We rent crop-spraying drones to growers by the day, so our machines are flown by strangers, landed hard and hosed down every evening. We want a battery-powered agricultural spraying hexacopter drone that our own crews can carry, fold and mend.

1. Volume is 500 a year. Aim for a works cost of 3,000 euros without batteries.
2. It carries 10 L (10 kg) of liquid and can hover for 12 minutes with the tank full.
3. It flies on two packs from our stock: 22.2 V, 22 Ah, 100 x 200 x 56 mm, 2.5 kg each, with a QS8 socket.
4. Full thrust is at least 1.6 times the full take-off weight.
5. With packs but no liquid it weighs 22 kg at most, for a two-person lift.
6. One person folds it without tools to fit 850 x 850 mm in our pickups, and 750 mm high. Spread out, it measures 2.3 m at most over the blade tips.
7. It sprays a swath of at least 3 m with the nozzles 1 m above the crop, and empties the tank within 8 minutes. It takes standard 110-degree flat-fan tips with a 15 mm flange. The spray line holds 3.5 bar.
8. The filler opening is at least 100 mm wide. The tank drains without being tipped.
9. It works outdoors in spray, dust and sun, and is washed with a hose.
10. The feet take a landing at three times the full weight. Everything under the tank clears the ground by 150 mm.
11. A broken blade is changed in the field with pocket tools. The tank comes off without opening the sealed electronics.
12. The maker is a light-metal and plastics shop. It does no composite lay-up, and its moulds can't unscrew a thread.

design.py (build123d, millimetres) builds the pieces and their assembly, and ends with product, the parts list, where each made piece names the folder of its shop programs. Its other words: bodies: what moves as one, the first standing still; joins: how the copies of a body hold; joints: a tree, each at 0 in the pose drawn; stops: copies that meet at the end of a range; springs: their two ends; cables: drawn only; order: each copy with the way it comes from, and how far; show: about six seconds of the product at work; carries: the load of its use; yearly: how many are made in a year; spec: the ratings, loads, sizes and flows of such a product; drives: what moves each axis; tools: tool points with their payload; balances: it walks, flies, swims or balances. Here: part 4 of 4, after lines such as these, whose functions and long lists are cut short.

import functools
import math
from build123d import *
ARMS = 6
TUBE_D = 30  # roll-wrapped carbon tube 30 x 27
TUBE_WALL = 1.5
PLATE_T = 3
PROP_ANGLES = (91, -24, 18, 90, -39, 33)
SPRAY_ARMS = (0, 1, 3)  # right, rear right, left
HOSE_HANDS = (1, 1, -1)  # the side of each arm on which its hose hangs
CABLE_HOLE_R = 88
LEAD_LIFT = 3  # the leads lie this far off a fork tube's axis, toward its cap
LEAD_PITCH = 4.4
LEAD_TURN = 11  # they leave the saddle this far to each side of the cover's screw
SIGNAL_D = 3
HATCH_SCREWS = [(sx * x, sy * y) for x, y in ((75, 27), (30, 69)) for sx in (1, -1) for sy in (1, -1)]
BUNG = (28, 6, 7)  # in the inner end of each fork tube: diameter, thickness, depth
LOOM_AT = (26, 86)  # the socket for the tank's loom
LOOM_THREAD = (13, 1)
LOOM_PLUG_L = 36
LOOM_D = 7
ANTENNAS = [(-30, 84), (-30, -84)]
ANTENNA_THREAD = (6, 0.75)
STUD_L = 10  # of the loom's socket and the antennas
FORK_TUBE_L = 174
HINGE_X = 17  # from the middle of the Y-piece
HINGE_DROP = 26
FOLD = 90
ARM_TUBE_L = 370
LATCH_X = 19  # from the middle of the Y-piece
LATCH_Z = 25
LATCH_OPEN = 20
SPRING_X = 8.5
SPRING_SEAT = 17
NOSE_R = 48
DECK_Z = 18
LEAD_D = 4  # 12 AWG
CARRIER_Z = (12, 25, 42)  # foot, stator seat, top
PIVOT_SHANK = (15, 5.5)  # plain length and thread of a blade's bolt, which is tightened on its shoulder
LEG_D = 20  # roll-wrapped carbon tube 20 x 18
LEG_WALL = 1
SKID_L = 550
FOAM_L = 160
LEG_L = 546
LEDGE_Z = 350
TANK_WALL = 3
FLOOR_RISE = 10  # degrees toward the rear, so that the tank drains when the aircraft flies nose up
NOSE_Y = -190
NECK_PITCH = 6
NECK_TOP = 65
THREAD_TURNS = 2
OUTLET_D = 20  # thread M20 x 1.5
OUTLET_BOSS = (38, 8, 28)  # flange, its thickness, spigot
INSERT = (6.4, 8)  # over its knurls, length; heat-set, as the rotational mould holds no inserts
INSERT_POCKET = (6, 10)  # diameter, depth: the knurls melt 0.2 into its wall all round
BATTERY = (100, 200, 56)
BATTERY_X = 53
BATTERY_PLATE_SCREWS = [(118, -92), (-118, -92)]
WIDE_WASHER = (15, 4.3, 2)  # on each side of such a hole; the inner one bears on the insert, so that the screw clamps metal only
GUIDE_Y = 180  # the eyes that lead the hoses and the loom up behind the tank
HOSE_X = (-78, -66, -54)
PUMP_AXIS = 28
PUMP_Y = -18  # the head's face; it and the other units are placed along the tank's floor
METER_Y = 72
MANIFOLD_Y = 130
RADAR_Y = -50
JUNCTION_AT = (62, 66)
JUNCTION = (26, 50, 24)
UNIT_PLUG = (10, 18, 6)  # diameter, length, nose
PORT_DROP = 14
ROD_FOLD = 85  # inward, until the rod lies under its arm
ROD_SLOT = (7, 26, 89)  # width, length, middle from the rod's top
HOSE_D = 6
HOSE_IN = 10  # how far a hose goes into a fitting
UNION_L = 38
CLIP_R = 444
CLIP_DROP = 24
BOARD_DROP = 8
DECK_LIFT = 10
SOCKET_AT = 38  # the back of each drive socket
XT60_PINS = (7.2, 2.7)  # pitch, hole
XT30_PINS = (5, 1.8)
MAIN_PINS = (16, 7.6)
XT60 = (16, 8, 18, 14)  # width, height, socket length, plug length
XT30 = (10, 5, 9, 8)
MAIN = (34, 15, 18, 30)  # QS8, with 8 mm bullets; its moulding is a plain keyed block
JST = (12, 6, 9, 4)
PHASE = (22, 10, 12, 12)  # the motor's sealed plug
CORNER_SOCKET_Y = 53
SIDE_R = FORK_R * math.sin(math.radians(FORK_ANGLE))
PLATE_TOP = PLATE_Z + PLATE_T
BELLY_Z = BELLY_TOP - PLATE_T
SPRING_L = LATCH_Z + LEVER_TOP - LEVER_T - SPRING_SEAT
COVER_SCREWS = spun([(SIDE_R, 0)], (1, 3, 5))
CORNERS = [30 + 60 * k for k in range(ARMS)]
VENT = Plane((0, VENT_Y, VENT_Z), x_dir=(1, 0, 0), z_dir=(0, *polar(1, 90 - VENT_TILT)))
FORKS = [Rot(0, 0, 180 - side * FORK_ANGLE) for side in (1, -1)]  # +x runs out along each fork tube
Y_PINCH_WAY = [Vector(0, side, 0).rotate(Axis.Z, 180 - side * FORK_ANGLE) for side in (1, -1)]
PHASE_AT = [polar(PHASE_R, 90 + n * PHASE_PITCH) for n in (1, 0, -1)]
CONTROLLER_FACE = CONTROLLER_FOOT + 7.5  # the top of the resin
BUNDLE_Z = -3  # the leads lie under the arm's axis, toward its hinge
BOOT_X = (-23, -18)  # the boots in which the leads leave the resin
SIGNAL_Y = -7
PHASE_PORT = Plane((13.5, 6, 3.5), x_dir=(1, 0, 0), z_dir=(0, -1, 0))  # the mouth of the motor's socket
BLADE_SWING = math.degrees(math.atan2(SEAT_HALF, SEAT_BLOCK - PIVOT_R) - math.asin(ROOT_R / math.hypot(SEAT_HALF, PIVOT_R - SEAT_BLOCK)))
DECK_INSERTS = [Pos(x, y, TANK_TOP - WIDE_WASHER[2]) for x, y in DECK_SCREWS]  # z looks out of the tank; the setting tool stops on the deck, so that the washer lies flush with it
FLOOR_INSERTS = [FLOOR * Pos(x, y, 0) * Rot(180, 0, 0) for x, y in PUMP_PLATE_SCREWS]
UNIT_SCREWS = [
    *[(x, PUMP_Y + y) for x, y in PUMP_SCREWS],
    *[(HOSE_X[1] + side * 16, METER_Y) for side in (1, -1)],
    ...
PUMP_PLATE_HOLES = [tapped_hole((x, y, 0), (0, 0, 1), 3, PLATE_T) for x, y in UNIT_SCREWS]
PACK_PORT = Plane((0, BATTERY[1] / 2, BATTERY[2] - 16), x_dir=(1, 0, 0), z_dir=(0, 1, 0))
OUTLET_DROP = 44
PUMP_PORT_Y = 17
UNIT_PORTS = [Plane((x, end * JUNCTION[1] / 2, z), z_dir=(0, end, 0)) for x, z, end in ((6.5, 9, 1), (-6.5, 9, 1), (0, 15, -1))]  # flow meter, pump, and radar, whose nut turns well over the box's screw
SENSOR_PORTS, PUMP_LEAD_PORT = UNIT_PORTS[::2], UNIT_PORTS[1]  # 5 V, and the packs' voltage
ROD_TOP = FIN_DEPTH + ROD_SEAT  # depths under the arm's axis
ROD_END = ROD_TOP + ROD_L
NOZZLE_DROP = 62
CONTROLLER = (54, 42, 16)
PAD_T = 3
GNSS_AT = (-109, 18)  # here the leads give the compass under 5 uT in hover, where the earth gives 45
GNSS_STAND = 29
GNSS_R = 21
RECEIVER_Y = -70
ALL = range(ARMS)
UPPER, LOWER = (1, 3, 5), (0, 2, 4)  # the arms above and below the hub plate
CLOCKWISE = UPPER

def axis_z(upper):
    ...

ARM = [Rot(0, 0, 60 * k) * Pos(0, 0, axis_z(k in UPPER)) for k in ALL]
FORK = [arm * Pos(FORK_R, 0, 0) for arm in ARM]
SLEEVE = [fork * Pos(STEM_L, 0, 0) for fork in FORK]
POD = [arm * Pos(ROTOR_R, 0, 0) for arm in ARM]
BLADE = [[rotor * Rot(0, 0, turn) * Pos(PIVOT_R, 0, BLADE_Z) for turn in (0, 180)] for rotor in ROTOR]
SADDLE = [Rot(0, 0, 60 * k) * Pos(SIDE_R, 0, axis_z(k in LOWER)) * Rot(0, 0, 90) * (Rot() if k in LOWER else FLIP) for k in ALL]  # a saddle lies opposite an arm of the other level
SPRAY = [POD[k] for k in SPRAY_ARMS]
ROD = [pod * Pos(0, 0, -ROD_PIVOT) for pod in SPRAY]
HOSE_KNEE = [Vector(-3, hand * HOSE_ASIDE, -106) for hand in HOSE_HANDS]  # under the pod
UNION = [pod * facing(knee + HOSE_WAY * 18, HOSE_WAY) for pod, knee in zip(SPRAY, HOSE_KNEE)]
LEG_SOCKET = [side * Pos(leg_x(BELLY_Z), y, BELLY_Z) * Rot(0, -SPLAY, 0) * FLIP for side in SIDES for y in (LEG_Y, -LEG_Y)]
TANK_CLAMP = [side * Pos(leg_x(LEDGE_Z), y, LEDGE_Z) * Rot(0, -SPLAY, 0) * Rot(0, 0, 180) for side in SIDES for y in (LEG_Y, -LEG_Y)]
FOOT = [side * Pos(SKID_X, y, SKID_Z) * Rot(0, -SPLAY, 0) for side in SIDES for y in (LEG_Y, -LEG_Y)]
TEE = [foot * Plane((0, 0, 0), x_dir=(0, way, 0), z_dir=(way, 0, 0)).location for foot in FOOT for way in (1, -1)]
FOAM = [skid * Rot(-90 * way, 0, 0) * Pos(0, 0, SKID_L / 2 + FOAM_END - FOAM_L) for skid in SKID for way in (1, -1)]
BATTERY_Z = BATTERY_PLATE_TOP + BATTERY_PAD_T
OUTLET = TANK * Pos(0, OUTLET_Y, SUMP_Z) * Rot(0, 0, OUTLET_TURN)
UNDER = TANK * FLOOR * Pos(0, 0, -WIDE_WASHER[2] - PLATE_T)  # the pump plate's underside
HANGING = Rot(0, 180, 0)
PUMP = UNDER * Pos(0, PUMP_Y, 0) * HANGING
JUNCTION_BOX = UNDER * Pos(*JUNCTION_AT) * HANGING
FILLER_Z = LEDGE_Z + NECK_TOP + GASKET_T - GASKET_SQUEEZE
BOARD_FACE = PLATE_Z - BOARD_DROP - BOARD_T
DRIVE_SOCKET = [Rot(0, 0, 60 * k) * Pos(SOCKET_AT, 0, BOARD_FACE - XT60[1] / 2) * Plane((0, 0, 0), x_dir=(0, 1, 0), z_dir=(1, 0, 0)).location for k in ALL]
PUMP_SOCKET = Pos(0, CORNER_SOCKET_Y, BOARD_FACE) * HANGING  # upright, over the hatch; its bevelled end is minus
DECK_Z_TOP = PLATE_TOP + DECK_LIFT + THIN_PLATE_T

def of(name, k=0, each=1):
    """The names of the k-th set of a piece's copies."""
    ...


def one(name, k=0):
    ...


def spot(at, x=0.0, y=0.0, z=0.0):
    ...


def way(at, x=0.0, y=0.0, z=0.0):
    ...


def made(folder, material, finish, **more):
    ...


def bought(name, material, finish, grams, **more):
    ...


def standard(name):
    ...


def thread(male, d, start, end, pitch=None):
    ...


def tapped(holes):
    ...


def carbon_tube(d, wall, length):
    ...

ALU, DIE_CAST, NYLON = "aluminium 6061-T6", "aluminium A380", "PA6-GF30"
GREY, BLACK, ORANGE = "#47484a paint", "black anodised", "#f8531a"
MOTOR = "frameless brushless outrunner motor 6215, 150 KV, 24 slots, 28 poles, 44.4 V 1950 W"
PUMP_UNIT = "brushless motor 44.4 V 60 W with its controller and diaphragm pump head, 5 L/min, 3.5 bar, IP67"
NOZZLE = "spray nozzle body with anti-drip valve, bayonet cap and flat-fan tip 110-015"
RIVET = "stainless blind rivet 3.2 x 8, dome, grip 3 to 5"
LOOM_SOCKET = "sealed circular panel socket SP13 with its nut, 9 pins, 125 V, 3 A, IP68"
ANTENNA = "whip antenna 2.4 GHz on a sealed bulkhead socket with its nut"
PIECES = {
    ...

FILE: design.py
    "Filler neck": made("filler_neck", "HDPE", "#e4e1e2 plastic"),
    "Filler cap": made("filler_cap", "PP", "#444546 plastic"),
    "Cap gasket": made("cap_gasket", "foam", "white foam"),
    "Battery plate": made("battery_plate", ALU, BLACK),
    "Pump plate": made("pump_plate", ALU, BLACK, threads=tapped(PUMP_PLATE_HOLES)),
    "Controller plate": made("controller_plate", ALU, BLACK),
    "Rod socket": made("rod_socket", NYLON, "black plastic"),
    "Drop rod": made("drop_rod", ALU, "#3c3d3f anodised"),
    "Hose clip": made("hose_clip", "rubber EPDM", "#47484a rubber"),
    "Power board": made("power_board", "FR4", "black"),

    "Fork tube": carbon_tube(TUBE_D, TUBE_WALL, FORK_TUBE_L),
    "Arm tube": carbon_tube(TUBE_D, TUBE_WALL, ARM_TUBE_L),
    "Leg": carbon_tube(LEG_D, LEG_WALL, LEG_L),
    "Skid": carbon_tube(LEG_D, LEG_WALL, SKID_L),
    "Motor stator": bought(MOTOR, "laminated silicon steel", "steel", 130),
    "Motor winding": bought(MOTOR, "copper, varnished", "copper", 70),
    "Motor magnet ring": bought(MOTOR, "steel ring with neodymium magnets", "nickel", 95),
    "Motor controller": bought("brushless speed controller ESC, 12S 80 A, sensorless field-oriented, potted with its supply and signal leads, sealed motor socket, IP67", "aluminium, glass-epoxy and resin", "black plastic", 60),
    "Arm lamp": bought("LED position lamp 5 V 0.5 W, green, sealed", "PC", "#35473d plastic", 2),
    "Bearing outer ring": {"bought": "BEARING 6900"},
    "Bearing inner ring": {"bought": "BEARING 6900"},
    "Shaft shim": bought("shim ring 10 x 13 x 1", "stainless steel", "stainless steel", 0.4),  # picked for 0.1 of end play
    "Shaft circlip": bought("shaft circlip DIN 471 10 x 1, groove 9.6 x 1.1", "stainless spring steel", "stainless steel", 0.4, flexible=True),
    "Blade bolt": bought("propeller blade shoulder bolt, low head, plain shank 6 x 15, M4 x 5.5, with thread lock", "stainless steel A4-80", "blackened steel", 5, threads=[thread(True, 4, (0, 0, 0), (0, 0, -PIVOT_SHANK[1]))]),
    "Blade bush": bought("solid bronze bush 6 x 14 x 8", "bronze CuSn8", "bronze", 8.8),
    "Blade washer": bought("thrust washer 6.2 x 22 x 0.5, PTFE on stainless mesh", "PTFE", "black plastic", 0.7),
    "Blade disc spring": bought("disc spring DIN 2093 C, 12.5 x 6.2 x 0.35, 150 N, stainless", "stainless spring steel", "stainless steel", 0.25),
    "Rod washer": standard("ISO7089 M5"),
    "Rod disc spring": bought("disc spring DIN 2093 A, 10 x 5.2 x 0.5, 325 N, stainless", "stainless spring steel", "stainless steel", 0.22),
    "Rod nut": standard("ISO7040 M5"),
    "Rod bolt": standard("ISO7380 M5x25"),
    **{name: bought(RIVET, "stainless steel A2", "stainless steel", 0.7) for name in ("Fork rivet", "Sleeve rivet", "Pod rivet", "Leg rivet", "Rod rivet")},
    "Hinge bush": bought("wrapped composite bush 6 x 8 x 10", "bronze strip with PTFE lining", "bronze", 1.6),
    "Hinge friction washer": bought("friction washer 6.2 x 14 x 1.5, fabric laminate", "phenolic laminate", "#5a4630 plastic", 0.25),
    "Hinge washer": bought("washer M6, 6.4 x 14 x 1.2, stainless", "stainless steel", "blackened steel", 1.1),
    "Hinge disc spring": bought("disc spring DIN 2093 A, 12.5 x 6.2 x 0.7, 660 N, stainless", "stainless spring steel", "stainless steel", 0.51),
    "Hinge nut": standard("ISO7040 M6"),
    "Latch pin": {"bought": "ISO2338 3x24", "material": "stainless steel A2"},
    "Catch pin": bought("centre-grooved pin ISO 8742 4 x 16, stainless", "stainless steel A2-70", "stainless steel", 1.6),
    "Hub spacer": bought("hexagon standoff M4 x 36, female-female, 8 across flats, aluminium", "aluminium", BLACK, 4.5, threads=[thread(False, 4, (0, 0, 0), (0, 0, 12)), thread(False, 4, (0, 0, 36), (0, 0, 24))]),
    "Board standoff": bought("hexagon standoff M3 x 8, female-female, 5.5 across flats, brass", "brass", "brass", 1.41, threads=[thread(False, 3, (0, 0, z), (0, 0, BOARD_DROP / 2)) for z in (0, BOARD_DROP)]),
    "Controller standoff": bought("male-female hexagon standoff M3 x 10 + 6, 5.5 across flats, brass", "brass", "brass", 2.23, threads=[thread(True, 3, (0, 0, -0.75), (0, 0, -6)), thread(False, 3, (0, 0, DECK_LIFT), (0, 0, 4))]),
    "Cover insert": {"bought": "INSERT M3x5"},
    "Cover vent": bought("membrane vent plug for a 4 mm hole", "PA6", "black plastic", 0.2),
    "Hatch spacer": bought("round spacer M3 x 2, plain, outside 5, stainless", "stainless steel", "stainless steel", 0.2),
    "Tank insert": bought(f"heat-set insert M4 x {INSERT[1]} for a {INSERT_POCKET[0]} mm hole, opposed knurls {INSERT[0]} across, stainless", "stainless steel", "stainless steel", 1.3, threads=[thread(False, 4, (0, 0, 0), (0, 0, -INSERT[1]))]),
    "Battery stop": bought("round spacer M4 x 10, plain, outside 15, aluminium", "aluminium", BLACK, 4.4),
    "Tank spacer": bought("round spacer M5 x 22, plain, outside 8, stainless", "stainless steel", "stainless steel", 4.9),
    "Air valve": bought("duckbill check valve for a 4 mm hole", "rubber FKM", "#444546 rubber", 0.2),
    "Tank washer": bought("large washer M5, 20 x 1.2, stainless", "stainless steel", "stainless steel", 2.7),
    "Outlet boss": bought("spin-weld boss M20 x 1.5", "HDPE", "#e4e1e2 plastic", 7, threads=[thread(False, OUTLET_D, (0, 0, -OUTLET_BOSS[1]), (0, 0, TANK_WALL), 1.5)]),
    "Outlet O-ring": {"bought": "ORING 23x2.5", "material": "rubber FKM"},
    "Tank outlet": bought("screw-in tank outlet M20 x 1.5 with strainer and swivel elbow for 12 mm hose", "PP", "black plastic", 22, threads=[thread(True, OUTLET_D, (0, 0, TANK_WALL - 1), (0, 0, -OUTLET_BOSS[1]), 1.5)]),
    "Battery": bought("lithium polymer battery 6S 22.2 V 22 Ah with protection board, thermistor, fuse and QS8 socket", "lithium polymer cells", "#1a1a1b plastic", 2500),
    "Battery pad": bought("self-adhesive anti-slip pad 194 x 94 x 1.5", "silicone", "black rubber", 30),
    "Phase grommet": bought("cable grommet for a 6 mm hole in a 3 mm wall, bore 4", "silicone", "black rubber", 0.1),
    "Edge strip": bought("grommet edge strip for a 3 mm plate, cut to 127", "rubber EPDM", "black rubber", 1.3),
    "Guide grommet": bought("cable grommet for an 8 mm hole in a 2 mm wall, bore 6", "rubber EPDM", "black rubber", 0.2),
    "Loom grommet": bought("split cable grommet for a 9 mm hole in a 2 mm wall, bore 7", "rubber EPDM", "black rubber", 0.2),
    "Battery strap": bought("hook-and-loop strap 20 x 600 x 2", "nylon webbing", "black fabric", 12, flexible=True),
    "Pump motor": bought(PUMP_UNIT, "aluminium and PP", BLACK, 300),
    "Pump rotor": bought(PUMP_UNIT, "steel", "steel", 90),
    "Flow meter": bought("turbine flow meter 5 V, 0.3 to 6 L/min, for 8 mm hose", "acetal", "black plastic", 25),
    "Manifold": bought("push-in manifold, one 8 mm inlet and three 6 mm outlets", "acetal", "black plastic", 18),
    "Terrain radar": bought("terrain-following radar sensor 24 GHz, 5 V 1.5 W, IP67", "PC", "black plastic", 70),
    "Junction box": bought("sealed junction box for three round plugs, one coded apart, with a moulded 9-core lead, 60 V 3 A, IP67", "TPU", "black plastic", 40),
    "Unit plug": bought("sealed round cable plug M8, keyed, 60 V 3 A, IP67", "TPU", "black plastic", 5),
    "Pump lead plug": bought("sealed round cable plug M8, keyed in a second coding, 60 V 3 A, IP67", "TPU", "black plastic", 5),

    "Hose union": bought("push-in straight union for 6 mm hose", "acetal", "#3a3c55 plastic", 6),
    "Nozzle body": bought(NOZZLE, NYLON, "black plastic", 40),
    "Nozzle cap": bought(NOZZLE, "acetal", "#4f9150 plastic", 9),
    "Nozzle tip": bought(NOZZLE, "acetal", "#4f9150 plastic", 3),
    "Flight controller": bought("flight controller 5 V 3 W with gyroscopes and barometer", "aluminium", BLACK, 60),
    "Damping pad": bought("self-adhesive damping foam pad 50 x 38 x 3", "foam", "grey foam", 1.5),
    "Satellite receiver": bought("GNSS receiver with compass on its stand, 5 V 0.5 W", "ABS", "black plastic", 40),
    "Radio receiver": bought("radio control receiver 2.4 GHz, 5 V 0.7 W", "ABS", "black plastic", 17),
    "Antenna": bought(ANTENNA, "TPU", "black rubber", 6, threads=[thread(True, ANTENNA_THREAD[0], (0, 0, STUD_L), (0, 0, 0), ANTENNA_THREAD[1])]),
    "Antenna nut": bought(ANTENNA, "brass", "gold", 0.5, threads=[thread(False, ANTENNA_THREAD[0], (0, 0, 0), (0, 0, 2), ANTENNA_THREAD[1])]),
    "Loom socket": bought(LOOM_SOCKET, "PA6", "black plastic", 4, threads=[thread(True, LOOM_THREAD[0], (0, 0, STUD_L), (0, 0, 0), LOOM_THREAD[1])]),
    "Loom socket nut": bought(LOOM_SOCKET, "PA6", "black plastic", 0.5, threads=[thread(False, LOOM_THREAD[0], (0, 0, 0), (0, 0, 3), LOOM_THREAD[1])]),
    "Loom plug": bought("sealed circular cable plug SP13, 9 pins, 125 V, 3 A, IP68", "PA6", "black plastic", 10),
    "Phase plug": bought("sealed three-pole cable plug, keyed and latched, 60 A, IP67", "PA6", "black plastic", 7),
    "Drive socket": bought("XT60PW board socket, 60 A", "PA6", "yellow plastic", 4.5),
    "Drive plug": bought("XT60 cable plug, 60 A", "PA6", "yellow plastic", 4),
    "Drive fuse": bought("surface-mount power fuse 60 A, 75 V DC", "ceramic", "white plastic", 1.5),
    "Battery socket": bought("QS8 board socket, 110 A, 300 A at peak", "PA6", "black plastic", 22),
    "Battery plug": bought("QS8-S anti-spark cable plug, 110 A, 300 A at peak", "PA6", "black plastic", 26),
    "Pump socket": bought("XT30UPB-F upright board socket, 15 A", "PA6", "yellow plastic", 1),
    "Pump plug": bought("XT30 cable plug, 15 A", "PA6", "yellow plastic", 1),
    "Avionics socket": bought("JST XH board socket, 4-way, 3 A", "PA6", "white plastic", 0.5),
    "Avionics plug": bought("JST XH cable plug, 4-way, 3 A", "PA6", "white plastic", 0.5),
    **{name: standard("ISO4762 M3x8") for name in ("Saddle screw", "Cover screw", "Motor screw with thread lock")},
    **{name: standard("ISO4762 M3x16") for name in ("Root screw", "Pod clamp screw", "Pod nose screw")},
    **{name: standard("ISO10642 M3x14") for name in ("Fork pinch screw", "Sleeve pinch screw", "Leg pinch screw")},
    "Spacer screw": standard("ISO4762 M4x10"),
    "Unit screw": standard("ISO7380 M3x6"),
    "Board screw": standard("ISO7380 M3x5"),
    "Propeller screw with thread lock": standard("ISO4762 M3x25"),
    **{name: standard("ISO7380 M3x8") for name in ("Collar screw", "Hatch screw")},
    "Leg socket screw": standard("ISO10642 M3x8"),
    **{name: standard("ISO7380 M4x12") for name in ("Battery plate screw", "Pump plate screw")},
    **{name: bought("heavy washer M4, 15 x 2, stainless", "stainless steel", "blackened steel", 2.6) for name in ("Battery plate washer", "Pump plate washer")},
    "Battery stop screw": standard("ISO7380 M4x20"),
    "Tank bolt with thread lock": standard("ISO4762 M5x30"),
    "Tee screw": standard("TAPPING 2.9x16"),
}


def blade_name(k, i):
    return one("Propeller blade CW" if k in CLOCKWISE else "Propeller blade CCW", 2 * (k // 2) + i)


def spray_parts(k, *names):
    return [one(name, SPRAY_ARMS.index(k)) for name in names] if k in SPRAY_ARMS else []


def sets(k, **counts):
    return [copy for name, each in counts.items() for copy in of(name.replace("_", " "), k, each)]


BODIES, JOINTS, STOPS, JOINS, DRIVES = {"frame": ["Hub plate-1"]}, [], [], [], []
for k in ALL:
    arm, rotor, latch, fold = (f"{name} {k + 1}" for name in ("arm", "rotor", "latch", "fold"))
    across = way(ARM[k], y=1)
    BODIES[latch] = [one("Latch lever", k)]
    BODIES[arm] = sets(k, Fold_sleeve=1, Sleeve_pinch_screw=1, Sleeve_rivet=2, Hinge_bush=1, Catch_pin=1, Arm_tube=1, Pod_top=1, Pod_rivet=1, Pod_base=1, Pod_clamp_screw=4, Pod_nose_screw=2,
                       Motor_controller=1, Phase_plug=1, Arm_lamp=1,
                       Phase_grommet=3, Stator_carrier=1, Motor_screw_with_thread_lock=4, Motor_stator=1, Motor_winding=1, Bearing_outer_ring=2)
    BODIES[arm] += [one("Fold liner", 2 * k + 1), *spray_parts(k, "Hose clip", "Hose union")]
    BODIES[rotor] = sets(k, Motor_bell=1, Motor_magnet_ring=1, Motor_shaft=1, Shaft_shim=1, Shaft_circlip=1, Bearing_inner_ring=2, Blade_seat=1, Blade_strap=1, Propeller_screw_with_thread_lock=4, Blade_bolt=2, Blade_washer=4,
                         Blade_disc_spring=4)
    JOINTS += [
        {"name": latch, "type": "hinge", "on": "frame", "moves": latch, "at": spot(FORK[k], LATCH_X, 0, LATCH_Z), "axis": way(ARM[k], y=-1), "range": [0, LATCH_OPEN]},
        {"name": fold, "type": "hinge", "on": "frame", "moves": arm, "at": spot(FORK[k], HINGE_X, 0, -HINGE_DROP), "axis": across, "range": [0, FOLD], "after": {latch: LATCH_OPEN, **({f"rod {k + 1}": ROD_FOLD} if k in SPRAY_ARMS else {})},
         "holds_by": [one("Latch lever", k), one("Catch pin", k)]},
        {"name": rotor, "type": "hinge", "on": arm, "moves": rotor, "at": spot(POD[k], z=DECK_Z), "axis": [0, 0, -1 if k in CLOCKWISE else 1]},
    ]
    STOPS += [{"joint": fold, "at": angle, "between": [one("Fold sleeve", k), one("Y-piece", k)]} for angle in (0, FOLD)]
    STOPS += [{"joint": latch, "at": angle, "between": [one("Latch lever", k), one(other, k)]} for angle, other in ((0, "Catch pin"), (LATCH_OPEN, "Y-piece"))]
    DRIVES.append({"joint": rotor, "by": [one("Motor stator", k), one("Motor magnet ring", k)], "rated": 2.0, "peak": 3.0, "speed": 5382 * 6})  # a propeller takes 1.4 N m for 47 N in hover, and 2.7 N m for 90 N at full speed
    for i in (0, 1):
        name = f"blade {2 * k + i + 1}"
        BODIES[name] = [blade_name(k, i), one("Blade bush", 2 * k + i)]
        JOINS.append([*BODIES[name], "press"])
        JOINTS.append({"name": name, "type": "hinge", "on": rotor, "moves": name, "at": spot(BLADE[k][i]), "axis": [0, 0, 1], "range": [-round(BLADE_SWING, 1), round(BLADE_SWING, 1)],
                       "holds_by": [blade_name(k, i), one("Blade washer", 4 * k + 2 * i + 1)]})
        STOPS += [{"joint": name, "at": side * round(BLADE_SWING, 1), "between": [blade_name(k, i), one("Blade seat", k)]} for side in (1, -1)]

        fork_tube_name, side = one("Fork tube", 2 * k + i), (k + 1 - 2 * i) % ARMS
        JOINS += [[one("Y-piece", k), fork_tube_name, "clamp"], [one("Root cap", 2 * side + 1 - i), fork_tube_name, "clamp"],
                  [one("Bearing outer ring", 2 * k + i), one("Stator carrier", k), "press"],  # with retaining compound, as the carrier grows when hot
                  [one("Bearing inner ring", 2 * k + i), one("Motor shaft", k), "press"]]  # a light push fit, held by shim and circlip
        JOINS += [[one(("Power bung", "Signal bung")[i], k), fork_tube_name, "press"], [one("Fold liner", 2 * k + i), one(("Y-piece", "Fold sleeve")[i], k), "glue"]]
        JOINS += [[one(name, 2 * k + i), held, "crimp"] for name, pair in (("Fork rivet", (one("Y-piece", k), fork_tube_name)), ("Sleeve rivet", sets(k, Fold_sleeve=1, Arm_tube=1))) for held in pair]
        if k in UPPER:
            JOINS.append([one(("Left collar", "Right collar")[i], k // 2), fork_tube_name, "glue"])
    JOINS += [[one(a, k), one(b, k), how] for a, b, how in (
        ("Fold sleeve", "Arm tube", "clamp"), ("Pod top", "Arm tube", "clamp"), ("Hinge bush", "Fold sleeve", "press"), ("Catch pin", "Fold sleeve", "press"), ("Latch pin", "Y-piece", "press"),
        ("Motor controller", "Pod base", "glue"), ("Arm lamp", "Pod base", "glue"), ("Motor stator", "Stator carrier", "glue"), ("Motor magnet ring", "Motor bell", "glue"), ("Motor shaft", "Motor bell", "press"),
        ("Pod rivet", "Pod top", "crimp"), ("Pod rivet", "Arm tube", "crimp"), ("Drive plug", "Drive socket", "press"), ("Phase plug", "Motor controller", "snap"))]
    JOINS += [[one(part, k), "Power board-1", "solder"] for part in ("Drive socket", "Drive fuse")]
    JOINS += [[ring, one("Pod top", k), "snap"] for ring in of("Phase grommet", k, 3)]
for n, k in enumerate(SPRAY_ARMS):
    name = f"rod {k + 1}"
    BODIES[name] = sets(n, Rod_socket=1, Rod_bolt=1, Rod_washer=2, Rod_disc_spring=2, Rod_nut=1, Rod_rivet=1, Drop_rod=1, Nozzle_body=1, Nozzle_cap=1, Nozzle_tip=1)
    pair = [one("Rod socket", n), one("Pod base", k)]
    JOINTS.append({"name": name, "type": "hinge", "on": f"arm {k + 1}", "moves": name, "at": spot(ROD[n]), "axis": way(ARM[k], y=1), "range": [0, ROD_FOLD], "holds_by": pair})
    STOPS += [{"joint": name, "at": angle, "between": pair} for angle in (0, ROD_FOLD)]
    JOINS += [[one(a, n), one(b, n), how] for a, b, how in (("Rod rivet", "Rod socket", "crimp"), ("Rod rivet", "Drop rod", "crimp"), ("Nozzle body", "Drop rod", "glue"))]
    JOINS.append([one("Hose clip", n), one("Arm tube", k), "press"])
for n in range(4):
    JOINS += [[one(name, n), one("Leg", n), "clamp"] for name in ("Leg socket", "Tank clamp")]
    JOINS += [[one("Leg rivet", 4 * i + n), one(held, n), "crimp"] for i, name in enumerate(("Leg socket", "Tank clamp")) for held in (name, "Leg")]
    JOINS += [[one("Tee half", 2 * n), other, "clamp"] for other in (one("Leg", n), one("Skid", n // 2))]
    JOINS.append([one("Skid sleeve", n), one("Skid", n // 2), "press"])
BLOCKS = of("Cover block", each=len(COVER_SCREWS)) + of("Corner block", each=len(CORNERS))  # cemented in while they are screwed to a jig with the hub plate's holes
for n, holder in enumerate(BLOCKS):
    JOINS += [[holder, "Cover-1", "glue"], [one("Cover insert", n), holder, "press"]]
INSERTS, GUIDES = len(DECK_INSERTS + FLOOR_INSERTS), [*of("Guide grommet", each=len(HOSE_X)), "Loom grommet-1"]
JOINS += [[ring, "Battery plate-1", "snap"] for ring in GUIDES]
JOINS += [[pad, "Battery plate-1", "glue"] for pad in of("Battery pad", each=2)]
JOINS += [[strip, "Hub plate-1", "snap"] for strip in of("Edge strip", each=6)]
JOINS += [[seal, on_what, "glue"] for seals, on_what in ((of("Lead seal", each=3), "Hub wall-1"), (of("Collar seal", each=6), "Cover-1")) for seal in seals]
JOINS.append(["Hub wall-1", "Hub plate-1", "glue"])  # in a bead of elastic sealant, which is drawn without thickness
JOINS += [["Wall gasket-1", "Belly plate-1", "glue"], ["Hatch seal-1", "Hatch-1", "glue"], ["Air valve-1", "Filler cap-1", "snap"]]
JOINS += [[insert, "Tank-1", "press"] for insert in of("Tank insert", each=INSERTS)]
JOINS += [[plug, "Junction box-1", "press"] for plug in (*of("Unit plug", each=len(SENSOR_PORTS)), "Pump lead plug-1")]
JOINS += [[band, held, "tie"] for band in of("Battery strap", each=2) for held in ("Battery plate-1", "Battery-1", "Battery-2")]
JOINS += [[one(name + " socket"), "Power board-1", "solder"] for name in ("Battery", "Pump", "Avionics")]
JOINS += [[one(name + " plug"), one(name + " socket"), "press"] for name in ("Battery", "Pump", "Avionics", "Loom")]  # every plug is held by its sprung contacts, and pulls out by hand
JOINS += [["Battery plug-2", "Battery-1", "press"], ["Battery plug-3", "Battery-2", "press"], ["Cover gasket-1", "Hub plate-1", "glue"], ["Cover vent-1", "Cover-1", "glue"], *[[fitting, "Tank-1", "weld"] for fitting in ("Outlet boss-1", "Filler neck-1")],
          ["Cap gasket-1", "Filler cap-1", "press"], ["Flight controller-1", "Damping pad-1", "glue"], ["Satellite receiver-1", "Hub plate-1", "glue"],
          *[[one(name), "Controller plate-1", "glue"] for name in ("Damping pad", "Radio receiver")]]
BODIES["pump rotor"], BODIES["filler cap"] = ["Pump rotor-1"], ["Filler cap-1", "Cap gasket-1", "Air valve-1"]
JOINTS += [
    {"name": "pump", "type": "hinge", "on": "frame", "moves": "pump rotor", "at": spot(PUMP, 0, 70, PUMP_AXIS), "axis": way(PUMP, y=1)},
    {"name": "filler cap", "type": "screw", "on": "frame", "moves": "filler cap", "at": [0, NOSE_Y, FILLER_Z], "axis": [0, 0, 1], "pitch": NECK_PITCH, "range": [0, 360 * (THREAD_TURNS + 1)], "comes_out": True},
]
DRIVES.append({"joint": "pump", "by": ["Pump motor-1", "Pump rotor-1"], "rated": 0.16, "peak": 0.4, "speed": 3500 * 6})


def cable(d, finish, corners, radius=None):
    """A cable along (body, point) corners, which it rounds."""
    points = [Vector(*p) for _, p in corners]
    runs = [b - a for a, b in zip(points, points[1:])]
    backs = [0, *[max((radius or 3.2 * d) * math.tan(math.radians(a.get_angle(b)) / 2), 1) for a, b in zip(runs, runs[1:])], 0]
    fits = [min(1, 0.97 * run.length / (a + b)) if a + b else 1 for run, a, b in zip(runs, backs, backs[1:])]
    through = [(corners[0][0], points[0], runs[0])]
    for n, ((body, _), corner, a, b) in enumerate(zip(corners[1:], points[1:], runs, runs[1:])):
        back = backs[n + 1] * min(fits[n:n + 2])
        through += [(body, corner - a.normalized() * back, a), (body, corner + b.normalized() * back, b)]
    through.append((corners[-1][0], points[-1], runs[-1]))
    return {"d": d, "finish": finish, "through": [[body, [round(v, 2) for v in p], [round(v, 4) for v in t.normalized()]] for body, p, t in through]}


def on(body, at, *points):
    return [(body, spot(at, *p)) for p in points]


WORLD = Pos()
RED, DARK, SIGNAL, HOSE = "red rubber", "black rubber", "grey rubber", "#d8d8dc rubber"
PLUG_Z = BOARD_FACE - XT60[1] / 2
PLUG_END = SOCKET_AT + XT60[2] + XT60[3]
PIN_ROW = CONTROLLER[0] / 2 + 6
PIN_Z = DECK_Z_TOP + PAD_T + 8
LOOM_TOP = BELLY_Z + STUD_L
LOFT_Z = 492  # where the leads from the batteries and the tank cross beneath the hub

# Supply rails
# 44.4 V, 92 A in hover and 240 A for seconds: two 6S packs in series, through 8 AWG leads and a QS8-S plug to the power board. Pulling this plug cuts every drive; the radio's disarm switch stops them in flight.
#   Plus, minus and the link between the packs are laced side by side, so that their fields cancel at the compass.
#   Rotors 1 to 6, 15 A in hover and 40 A at full thrust: a 60 A fuse and an XT60 socket each, two 12 AWG leads through one fork tube, which are potted into the 80 A controller in the pod,
#   and three 12 AWG phase leads with a sealed, latched plug, long enough to be plugged with the pod open. The controller feeds the lamp. Every unsealed plug lies inside the hub's seals.
#   Pump, 1.4 A: fused XT30 socket, two 18 AWG leads to the loom's socket, with slack to be plugged through the hatch, and by the loom and its junction box, whose port for it has a coding of its own, to the pump's own controller.
# 5 V, 1.5 A: the power board's converter, by a four-core lead (with the pack voltage) to the flight controller, which feeds the satellite and radio receivers by their own leads, and the radar and the flow meter by the loom.
# Signals: a three-core lead from the flight controller through the other fork tube to each rotor's controller, into which it is potted; the pump's goes by the loom. Two coaxial leads join the radio receiver to its antennas.
# No drive has an encoder or a brake.
def through_arm(k, wave_y, y, z):
    """From a controller's boot to the middle of its Y-piece; waves in the tube give the 35 mm that the fold takes."""
    waves = [(340 - 28 * n, wave_y, 11.5 * (-1) ** n) for n in range(10)]
    return (on(f"arm {k + 1}", POD[k], (BOOT_X[0], wave_y, BUNDLE_Z), (-60, wave_y, BUNDLE_Z)) + on(f"arm {k + 1}", SLEEVE[k], *waves, (58, y, z), (20, y, z))
            + on("frame", FORK[k], (0.27 * abs(y), y, z)))


def behind(port, size, across=0):
    """Where a lead leaves the plug that sits in a port."""
    return tuple(port.from_local_coords((across, 0, size[3])))


CABLES = []
for k in ALL:
    arm, lift = f"arm {k + 1}", LEAD_LIFT if k in UPPER else -LEAD_LIFT
    side, z = Rot(0, 0, 60 * (k + 1)), axis_z(k in UPPER) + lift
    for finish, out in ((RED, -1), (DARK, 1)):
        y, pin = LEAD_PITCH / 2 * out, XT60_PINS[0] / 2 * out
        t = pin if k in UPPER else y - LEAD_TURN
        drop = [(CABLE_HOLE_R, t, z), (CABLE_HOLE_R, pin, PLUG_Z)] if k in UPPER else [(94, t, z), (77, pin, PLUG_Z)]
        CABLES.append(cable(LEAD_D, finish, through_arm(k, y, y, BUNDLE_Z) + on("frame", side, (SIDE_R + y, -80, z), (SIDE_R + y, t, z), *drop, (PLUG_END, pin, PLUG_Z))))
    side, n = Rot(0, 0, 60 * (k - 1)), (k - 1) % ARMS
    end, pin = 1 if n in (0, 1, 5) else -1, (0, 5, 5, 0, -5, -5)[n]
    rise = [(CABLE_HOLE_R, LEAD_TURN, PIN_Z)] if k in UPPER else [(CABLE_HOLE_R, LEAD_TURN, z), (CABLE_HOLE_R, LEAD_TURN, PIN_Z)]
    CABLES.append(cable(SIGNAL_D, SIGNAL, through_arm(k, SIGNAL_Y, 0, BUNDLE_Z + 3.2) + on("frame", side, (SIDE_R, 80, z), (SIDE_R, LEAD_TURN, z), *rise)
                        + on("frame", WORLD, (end * 54, pin, PIN_Z), (end * PIN_ROW, pin, PIN_Z))))
    CABLES.append(cable(10, "black fabric", on(arm, SLEEVE[k], (56, 0, BUNDLE_Z + 0.6), (20, 0, BUNDLE_Z + 0.6)) + on("frame", FORK[k], (4, 0, BUNDLE_Z + 0.6))))  # a braided sleeve binds the three leads across the fold
    for finish, (x, y), across in zip((RED, "yellow rubber", DARK), PHASE_AT, (4.5, 0, -4.5)):
        plug_x, plug_y, z = behind(PHASE_PORT, PHASE, across)
        r = plug_x + 3.5
        CABLES.append(cable(LEAD_D, finish, on(arm, POD[k], (x, y, CARRIER_Z[1] - 3), (x, y, z), (plug_x - 2 * r, 4 - across / 2, z), (plug_x - 2 * r, plug_y - r - 0.5, z), (plug_x, plug_y - r - 0.5, z), (plug_x, plug_y, z)), 0.96 * r if across < 0 else None))
    CABLES.append(cable(1.5, SIGNAL, on(arm, POD[k], (29, 0, CONTROLLER_FACE - 1.5), (34, 0, CONTROLLER_FACE + 2.5), (NOSE_R - 4.5, 0, CONTROLLER_FACE + 2.5))))
PACK_Y, PACK_Z, MAIN_PLUG_Z = BATTERY[1] / 2 + MAIN[3], BATTERY_Z + PACK_PORT.origin.Z, BOARD_FACE - MAIN[2] - MAIN[3]
POLE, MAIN_D = MAIN_PINS[0] / 2, 6
for finish, s in ((RED, 1), (DARK, -1)):
    x, y = s * MAIN_D / 2, PACK_Y + 20 + MAIN_D
    CABLES.append(cable(MAIN_D, finish, on("frame", WORLD, (s * (BATTERY_X + POLE), PACK_Y, PACK_Z), (s * (BATTERY_X + POLE), y, PACK_Z), (x, y, PACK_Z), (x, y, LOFT_Z), (x, 45, LOFT_Z), (s * POLE, 0, LOFT_Z), (s * POLE, 0, MAIN_PLUG_Z))))
CABLES.append(cable(MAIN_D, DARK, on("frame", WORLD, *[(s * (BATTERY_X - POLE), y, PACK_Z) for s, y in ((1, PACK_Y), (1, PACK_Y + 20), (-1, PACK_Y + 20), (-1, PACK_Y))])))
for finish, s in ((RED, 1), (DARK, -1)):
    x, y, z = spot(PUMP_SOCKET, -s * XT30_PINS[0] / 2, 0, XT30[2] + XT30[3])
    apart, low, high = 1.5 * s, z - 8.3, LOOM_TOP + 9
    CABLES.append(cable(2.5, finish, on("frame", WORLD, (x, y, z), (x, y, low), (-27 - apart, y - 6 - 2 * apart, low), (-14 - apart, LOOM_AT[1] + apart, high),
                                        (LOOM_AT[0] - 3, LOOM_AT[1] + apart, high), (LOOM_AT[0] - 3, LOOM_AT[1] + apart, LOOM_TOP))))
CABLES.append(cable(LEAD_D, SIGNAL, on("frame", WORLD, (*LOOM_AT, LOOM_TOP), (*LOOM_AT, PIN_Z + 5), (62, 45, PIN_Z + 5), (62, 12, PIN_Z), (PIN_ROW, 12, PIN_Z))))
SUPPLY_Z = BOARD_FACE - JST[2] - JST[3]
CABLES.append(cable(2.5, DARK, on("frame", WORLD, (0, -CORNER_SOCKET_Y, SUPPLY_Z), (0, -CORNER_SOCKET_Y, SUPPLY_Z - 9.5), (56, -68, SUPPLY_Z - 9.5), (56, -68, PIN_Z), (60, -12, PIN_Z), (PIN_ROW, -12, PIN_Z))))
RECEIVER_Z, GNSS_Z = DECK_Z_TOP + 6, PLATE_TOP + GNSS_STAND + 4
CABLES += [
    cable(2.5, SIGNAL, on("frame", WORLD, (0, RECEIVER_Y + 21.8, RECEIVER_Z), (0, -CONTROLLER[1] / 2, RECEIVER_Z))),
    cable(2.5, SIGNAL, on("frame", WORLD, *[(GNSS_AT[0] + x, GNSS_AT[1], GNSS_Z) for x in (GNSS_R, GNSS_R + 10)], (-46, 12, PIN_Z), (-PIN_ROW, 12, PIN_Z))),
    *[cable(2.5, DARK, on("frame", WORLD, *run, (x, y, RECEIVER_Z), (x, y, LOOM_TOP)))
      for (x, y), run in zip(ANTENNAS, ([(-16.8, -56, RECEIVER_Z), (-38, -56, RECEIVER_Z), (-38, 60, RECEIVER_Z)], [(-16.8, ANTENNAS[1][1], RECEIVER_Z)]))],
]

# The tank's loom, and the leads from flow meter, pump and radar to its junction box
METER_LEAD, PUMP_LEAD, RADAR_LEAD = (spot(Pos(*JUNCTION_AT) * HANGING * port.location, z=UNIT_PLUG[1]) for port in UNIT_PORTS)
FLOOR_RUN = GUIDE_Y / math.cos(math.radians(FLOOR_RISE))


def up_behind(x, drop):
    """From under the pump plate to the foot of a plumb run through a guide eye."""
    return on("frame", UNDER, (x, FLOOR_RUN - (drop + PLATE_T + WIDE_WASHER[2]) * math.tan(math.radians(FLOOR_RISE)), -drop))


CABLES += [
    cable(SIGNAL_D, SIGNAL, on("frame", UNDER, (HOSE_X[1] + 6, METER_Y + 6, -25), (HOSE_X[1] + 6, METER_Y + 6, -38), (-36, 124, -38), (20, 132, -12), (METER_LEAD[0], 132, METER_LEAD[2]), METER_LEAD)),
    cable(LEAD_D, DARK, on("frame", UNDER, (0, PUMP_Y + 123, -PUMP_AXIS), (0, 146, -PUMP_AXIS), (PUMP_LEAD[0], 146, PUMP_LEAD[2]), PUMP_LEAD)),
    cable(SIGNAL_D, SIGNAL, on("frame", UNDER, (30.2, RADAR_Y + 16, RADAR_LEAD[2]), (RADAR_LEAD[0], RADAR_Y + 16, RADAR_LEAD[2]), RADAR_LEAD)),
    cable(LOOM_D, DARK, on("frame", UNDER, (JUNCTION_AT[0], JUNCTION_AT[1] + JUNCTION[1] / 2, -19), (JUNCTION_AT[0], 120, -19)) + up_behind(LOOM_AT[0], 19)
          + on("frame", WORLD, (LOOM_AT[0], GUIDE_Y, LOFT_Z - 3), (*LOOM_AT, LOFT_Z - 3), (*LOOM_AT, BELLY_Z - 2 - LOOM_PLUG_L))),
]

# Hoses: strainer, pump, flow meter, manifold, one to each union, and one down each rod. Each is held by its fitting's collet.
PORT_Y, ELBOW = PUMP_Y + PUMP_PORT_Y, spot(OUTLET, 100, 0, -OUTLET_DROP)
CABLES += [
    cable(12, HOSE, on("frame", WORLD, spot(OUTLET, 26 - HOSE_IN, 0, -OUTLET_DROP), ELBOW) + on("frame", UNDER, (ELBOW[0], PORT_Y, -PUMP_AXIS), (38 - HOSE_IN, PORT_Y, -PUMP_AXIS)), 40),
    cable(8, HOSE, on("frame", UNDER, (HOSE_IN - 38, PORT_Y, -PUMP_AXIS), (HOSE_X[1], PORT_Y, -PUMP_AXIS), (HOSE_X[1], METER_Y - 32, -PORT_DROP), (HOSE_X[1], METER_Y - 24 + HOSE_IN, -PORT_DROP)), 26),
    cable(8, HOSE, on("frame", UNDER, (HOSE_X[1], METER_Y + 24 - HOSE_IN, -PORT_DROP), (HOSE_X[1], MANIFOLD_Y - 18 + HOSE_IN, -PORT_DROP))),
]
for k, x, across, hand, knee, union in zip(SPRAY_ARMS, HOSE_X[::-1], ((190, 135, 490), (40, 205, 520), (-190, 125, 520)), HOSE_HANDS, HOSE_KNEE, UNION):
    arm = f"arm {k + 1}"
    CABLES += [
        cable(HOSE_D, HOSE, on("frame", UNDER, (x, MANIFOLD_Y + 18 - HOSE_IN, -PORT_DROP)) + up_behind(x, PORT_DROP) + on("frame", WORLD, (x, GUIDE_Y, 480), across) + on("frame", ARM[k], (215, hand * 14, -44), (268, 0, -43))
              + on(arm, ARM[k], (345, 0, -38), (CLIP_R - 25, 0, -CLIP_DROP), (CLIP_R + 30, 0, -CLIP_DROP), (CLIP_R + 95, hand * 8, -CLIP_DROP - 7), (CLIP_R + 150, hand * 15, -CLIP_DROP - 21))
              + on(arm, union, (0, 0, UNION_L + 25), (0, 0, UNION_L - HOSE_IN)), 36),
        cable(HOSE_D, HOSE, on(arm, union, (0, 0, HOSE_IN)) + on(arm, POD[k], tuple(knee)) + on(f"rod {k + 1}", POD[k], (0, 0, -ROD_TOP - ROD_SLOT[2] - 17), (0, 0, -ROD_END - HOSE_IN))),
    ]


def put(names, direction=None, travel=40):
    names = [names] if isinstance(names, str) else names
    return {"put": names, "from": list(direction), "travel": travel} if direction else {"put": names}


def group(name, *steps):
    return {"group": name, "steps": list(steps)}


ABOVE, BELOW, BEHIND, OFF_FLOOR = (0, 0, 1), (0, 0, -1), (0, 1, 0), way(UNDER, z=-1)
DECK_WASHERS = of("Battery plate washer", each=len(DECK_INSERTS + BATTERY_PLATE_SCREWS))  # under the plate, then over it
ORDER = [put("Hub plate-1")]
for k in ALL:
    out = way(SADDLE[k], z=1)
    ORDER += [put(one("Root saddle", k), out), put(of("Saddle screw", k, 4), way(SADDLE[k], z=-1), 15)]
ORDER += [put(of("Hub spacer", each=6), BELOW), put(of("Spacer screw", 0, 6), ABOVE, 15), put("Cover gasket-1", ABOVE), put(of("Edge strip", each=6), ABOVE, 10)]
for levels, out in ((UPPER, ABOVE), (LOWER, BELOW)):
    for k in levels:
        steps = [put(one("Y-piece", k)), put(one("Fold liner", 2 * k), way(ARM[k], x=1), 10)]
        for i, fork in enumerate(FORKS):
            steps += [put(one("Fork tube", 2 * k + i), way(FORK[k] * fork, x=1)), put(one("Fork pinch screw", 2 * k + i), way(FORK[k], *-Y_PINCH_WAY[i]), 15)]
            steps += [put(one("Fork rivet", 2 * k + i), ABOVE, 12)]
            steps += [put(one(("Left collar", "Right collar")[i], k // 2), way(FORK[k] * fork, x=1), 120)] * (k in UPPER)
        ORDER += [group(f"fork {k + 1}", *steps), put(f"@fork {k + 1}", out, 50)]
    saddles = [k for k in ALL if k not in levels]
    ORDER += [put([c for k in saddles for c in of("Root cap", k, 2)], out), put([c for k in saddles for c in of("Root screw", k, 8)], out, 20)]
    ORDER += [put(of("Collar screw", each=12), BELOW, 15)] * (levels == UPPER)
# The wall is bonded before any lead is laid; the lower arms' leads are later pressed up into its notches and their slit seals.
ORDER += [group("wall", put("Hub wall-1"), *[put(one("Lead seal", n), way(ARM[k], x=-1), 10) for n, k in enumerate(UPPER)]), put("@wall", BELOW, 45)]
for k in ALL:
    outward, left, right = way(ARM[k], x=1), way(ARM[k], y=1), way(ARM[k], y=-1)
    races = [[one("Bearing outer ring", 2 * k + i), one("Bearing inner ring", 2 * k + i)] for i in (0, 1)]
    ORDER += [
        group(f"stator {k + 1}", put(one("Stator carrier", k)), put(races[1], ABOVE, 12), put([one("Motor stator", k), one("Motor winding", k)], ABOVE, 25)),
        group(f"bell {k + 1}", put(one("Motor bell", k)), put(one("Motor shaft", k), ABOVE, 45), put(one("Motor magnet ring", k), BELOW), put(one("Shaft shim", k), BELOW)),
        group(f"motor {k + 1}", put(one("Pod top", k)), put(of("Phase grommet", k, 3), ABOVE, 10), put(f"@stator {k + 1}", ABOVE, 15), put(of("Motor screw with thread lock", k, 4), BELOW, 20),
              put(f"@bell {k + 1}", ABOVE),  # a hollow anvil comes up through the carrier, backs the upper bearing's inner ring and guides the shaft
              put(races[0], BELOW, 12),  # pressed by both rings at once, with the pod top in its nest and the shaft's head backed
              put(one("Shaft circlip", k), BELOW, 15)),
        group(f"drive {k + 1}", put(one("Pod base", k)), put(one("Motor controller", k), ABOVE, 25), put(one("Arm lamp", k), ABOVE, 12), put(one("Phase plug", k), right, 10)),
        group(f"boom {k + 1}", put(one("Fold sleeve", k)), put(one("Hinge bush", k), left, 15), put(one("Fold liner", 2 * k + 1), way(ARM[k], x=-1), 10), put(one("Arm tube", k), outward, 50),
              put(one("Sleeve pinch screw", k), right, 15), put(one("Sleeve rivet", 2 * k), left, 12), put(one("Sleeve rivet", 2 * k + 1), right, 12),
              *[put(clip, outward, 240) for clip in spray_parts(k, "Hose clip")], put(f"@motor {k + 1}", ABOVE), put(one("Pod rivet", k), ABOVE, 12), put(f"@drive {k + 1}", BELOW), put(sets(k, Pod_clamp_screw=4, Pod_nose_screw=2), BELOW, 20)),
        put(f"@boom {k + 1}", outward), put(of("Hinge friction washer", k, 2), BELOW, 20), put(one("Hinge pin", k), right, 35),
        *[put(name, left, 15) for name in sets(k, Hinge_washer=1, Hinge_disc_spring=2, Hinge_nut=1)],
        put(one("Latch spring", k), ABOVE, 20), put(one("Latch lever", k), ABOVE, 25), put(one("Latch pin", k), left, 25), put(one("Catch pin", k), left, 20),
        # The arm's leads have been drawn through its fork tubes, plugs first; each bung is slipped over them in the open middle of a saddle, and pushed home.
        *[{"put": [one(name, k)], "path": [way(FORK[k] * fork, x=BUNG[1] + BUNG[2] + 3), [0, 0, 40 if k in UPPER else -40]]} for name, fork in zip(("Power bung", "Signal bung"), FORKS)],
    ]
ORDER += [
    put(of("Controller standoff", each=4), ABOVE, 15), put(of("Board standoff", each=4), BELOW, 15),
    group("power board", put("Power board-1"), put([*of("Drive socket", each=6), *of("Drive fuse", each=6), "Battery socket-1", "Pump socket-1", "Avionics socket-1"], BELOW, 15)),
    put("@power board", BELOW), put(of("Board screw", 0, 4), BELOW, 15),
    *[put(one("Drive plug", k), way(DRIVE_SOCKET[k], z=1), 12) for k in ALL],
    put("Controller plate-1", ABOVE), put(of("Board screw", 1, 4), ABOVE, 15), put(["Damping pad-1", "Satellite receiver-1", "Radio receiver-1"], ABOVE), put("Flight controller-1", ABOVE),
    group("undercarriage", put("Belly plate-1"), put("Wall gasket-1", ABOVE, 10), put(["Loom socket-1", *of("Antenna", each=2)], BELOW, 15), put(["Loom socket nut-1", *of("Antenna nut", each=2)], ABOVE, 10),
          put(of("Leg socket", each=4), BELOW), put(of("Leg socket screw", each=16), ABOVE, 15), *[
        step for n in range(4) for step in (
            put(one("Leg", n), way(FOOT[n], z=-1), 60), put(one("Leg pinch screw", n), way(LEG_SOCKET[n], y=-1), 15), put(one("Leg rivet", n), way(LEG_SOCKET[n], y=1), 12),
            put(one("Tank clamp", n), way(FOOT[n], z=-1), 380), put(one("Leg pinch screw", 4 + n), way(TANK_CLAMP[n], y=-1), 15))
    ], *[
        step for n in range(2) for step in (
            put(one("Skid", n), way(FOOT[2 * n], z=-1)),
            *[put(one("Tee half", 4 * n + i), way(TEE[4 * n + i], z=1), 20) for i in range(4)], *[put(one("Tee screw", 4 * n + i), way(TEE[4 * n + i], z=1), 15) for i in range(4)],
            *[put(one("Skid sleeve", 2 * n + i), way(FOAM[2 * n + i], z=1), FOAM_L) for i in range(2)])
    ]),
    put("@undercarriage", BELOW, 60), put(of("Spacer screw", 1, 6), BELOW, 15), put(["Pump plug-1", "Avionics plug-1"], BELOW, 40),  # through the open hatch
    group("hatch", put("Hatch-1"), put("Hatch seal-1", ABOVE, 10), put(of("Hatch spacer", each=len(HATCH_SCREWS)), ABOVE, 10)), put("@hatch", BELOW), put(of("Hatch screw", each=len(HATCH_SCREWS)), BELOW, 15),

    group("spray deck", put("Pump plate-1"), put(["Pump motor-1", "Pump rotor-1"], OFF_FLOOR), put(["Flow meter-1", "Manifold-1", "Terrain radar-1", "Junction box-1"], OFF_FLOOR),
          put(of("Unit screw", each=len(UNIT_SCREWS)), OFF_FLOOR, 15), *[put(one("Unit plug", n), way(JUNCTION_BOX * port.location, z=1), 10) for n, port in enumerate(SENSOR_PORTS)],
          put("Pump lead plug-1", way(JUNCTION_BOX * PUMP_LEAD_PORT.location, z=1), 10)),
    group("outlet", put("Tank outlet-1"), put("Outlet O-ring-1", ABOVE)),
    group("tank", put("Tank-1"), put(of("Tank insert", each=len(DECK_INSERTS)), ABOVE, 15), put(of("Tank insert", each=INSERTS)[len(DECK_INSERTS):], OFF_FLOOR, 15),
          put("Filler neck-1", ABOVE, 15), put("Outlet boss-1", BELOW, 15), put("@outlet", BELOW), put(DECK_WASHERS[:len(DECK_INSERTS)], ABOVE, 10), put("Battery plate-1", ABOVE),
          put([*DECK_WASHERS[len(DECK_INSERTS):], *of("Battery stop", each=2)], ABOVE, 15), put(sets(0, Battery_plate_screw=2, Battery_stop_screw=2), ABOVE, 25),
          put(of("Pump plate washer", 0, len(FLOOR_INSERTS)), OFF_FLOOR, 10), put("@spray deck", OFF_FLOOR), put(of("Pump plate washer", 1, len(FLOOR_INSERTS)), OFF_FLOOR, 10),
          put(of("Pump plate screw", each=len(FLOOR_INSERTS)), OFF_FLOOR, 15), put(GUIDES, ABOVE, 10), put(of("Battery pad", each=2), ABOVE, 10)),
    put("@tank", BELOW, 120), put(of("Tank spacer", each=4), BELOW), put(of("Tank washer", each=4), BELOW, 20), put(of("Tank bolt with thread lock", each=4), BELOW), put("Loom plug-1", BELOW, 15),
    *[put(one("Leg rivet", 4 + n), way(at, y=1), 12) for n, at in enumerate(TANK_CLAMP)],  # the clamps have slid and turned to suit this tank, and are now drilled
    *[step for n, (left, right) in enumerate((way(at, y=1), way(at, y=-1)) for at in ROD) for step in (
        group(f"spray rod {n + 1}", put(one("Rod socket", n)), put(one("Drop rod", n), BELOW), put(one("Rod rivet", n), left, 12), put(sets(n, Nozzle_body=1, Nozzle_cap=1, Nozzle_tip=1), BELOW)),
        put(f"@spray rod {n + 1}", BELOW), put(one("Rod washer", 2 * n), right, 10), put(one("Rod bolt", n), right, 30),
        *[put(name, left, 15) for name in (one("Rod washer", 2 * n + 1), *sets(n, Rod_disc_spring=2, Rod_nut=1))], put(one("Hose union", n), BELOW))],
    group("cover", put("Cover-1"), put(BLOCKS, BELOW, 20), put(of("Cover insert", each=len(BLOCKS)), BELOW, 10), put("Cover vent-1", VENT.z_dir, 10),
          *[put(of("Collar seal", n, 2), way(ARM[k], x=1), 10) for n, k in enumerate(UPPER)]),
    put("@cover", ABOVE, 70), *[{"put": [one("Cover screw", n)], "path": [[0, 0, -90], way(ARM[k], x=400)]} for n, k in enumerate(UPPER)],
    *[{"put": [one("Cover screw", n)], "path": [[0, 0, -15], way(Rot(0, 0, angle), x=100)]} for n, angle in enumerate(CORNERS, len(COVER_SCREWS))],
    put(of("Blade seat", each=6), ABOVE, 15), *[put(of("Blade disc spring", each=24)[i::2], ABOVE, 15) for i in (0, 1)], put(of("Blade washer", each=24)[::2], ABOVE, 15), put([blade_name(k, i) for k in ALL for i in (0, 1)], ABOVE, 20),
    put(of("Blade bush", each=12), ABOVE, 10), put(of("Blade washer", each=24)[1::2], ABOVE, 10),  # the bushes are pressed in on the bench beforehand
    put(of("Blade strap", each=6), ABOVE, 15), put(sets(0, Propeller_screw_with_thread_lock=24, Blade_bolt=12), ABOVE, 25),
    {"put": of("Battery strap", each=2), "in_place": "threaded"}, {"put": of("Battery", each=2), "path": [[0, 0, 35], [0, -380, 0]]},  # the straps lie open until the packs are in
    put(["Battery plug-2", "Battery plug-3"], BEHIND, 15), {"put": ["Battery plug-1"], "path": [[0, 0, -60], [0, 320, 0]]},
    group("filler", put("Filler cap-1"), put("Cap gasket-1", BELOW, 30), put("Air valve-1", BELOW, 30)), {**put("@filler", ABOVE, 30), "lead": NECK_PITCH, "at": [0, NOSE_Y, FILLER_Z]},
]

ROTORS = [f"rotor {k + 1}" for k in ALL]
STOWED_BLADE = 75
RELEASED = {  # ready to fold: latches open, blades swung toward the hub, and rods folded under their arms
    **{f"latch {k + 1}": LATCH_OPEN for k in ALL},
    **{f"blade {2 * k + i + 1}": STOWED_BLADE if (PROP_ANGLES[k] + 180 * i - 60 * k) % 360 < 180 else -STOWED_BLADE for k in ALL for i in (0, 1)},
    **{f"rod {k + 1}": ROD_FOLD for k in SPRAY_ARMS},
}
product = {
    "name": "Agricultural spraying hexacopter drone, 10 L",
    "yearly": 500,
    "balances": True,
    "pieces": PIECES,
    "bodies": BODIES,
    "joins": JOINS,
    "joints": JOINTS,
    "stops": STOPS,
    "drives": DRIVES,
    "tools": [{"on": "Tank-1", "at": [0, -15, LEDGE_Z - 35], "payload_kg": 10}],
    "springs": [{"copy": one("Latch spring", k), "from": ["frame", spot(FORK[k], SPRING_X, 0, SPRING_SEAT)], "to": [f"latch {k + 1}", spot(FORK[k], SPRING_X, 0, SPRING_SEAT + SPRING_L)]} for k in ALL],
    "cables": CABLES,
    "order": ORDER,
    "carries": [{"on": ["Tank-1"], "newtons": 100}],
    "show": [
        {"move": RELEASED, "seconds": 0.6},
        *[{"move": {f"fold {k + 1}": angle for k in ALL}, "seconds": 0.9} for angle in (FOLD, 0)],
        {"move": dict.fromkeys(RELEASED, 0), "seconds": 0.6},
        {"move": {**{rotor: 1440 for rotor in ROTORS}, "pump": 1440}, "seconds": 3, "steady": True},
    ],
    "spec": {
        "grams": 19000,  # 29 kg at take-off, less 10 kg of liquid
        "volts": 44.4,
        "watts": 4100,  # in hover, with a full tank
        "run_hours": 0.2,
        "use": "drone, outdoor, wet",
        "loads": [
            {"on": "Motor bell-1", "newtons": 90, "way": [0, 0, 1]},  # a rotor's full thrust
            {"in": "Nozzle body-1", "bar": 3.5},
            *[{"in": vented, "bar": 0.05} for vented in ("Tank-1", "Filler cap-1")],
        ],
        "flows": [
            {"of": "water", "bar": 0.05, "in": [0, NOSE_Y, LEDGE_Z + NECK_TOP - 10], "out": spot(OUTLET, 12, 0, -OUTLET_DROP), "bore": 3},
            *[{"of": "water", "bar": 3.5, "in": spot(pod, z=-ROD_END - HOSE_IN - 2), "out": spot(pod, z=-ROD_END - NOZZLE_DROP - 20), "bore": 1} for pod in SPRAY],
        ],
    },
}
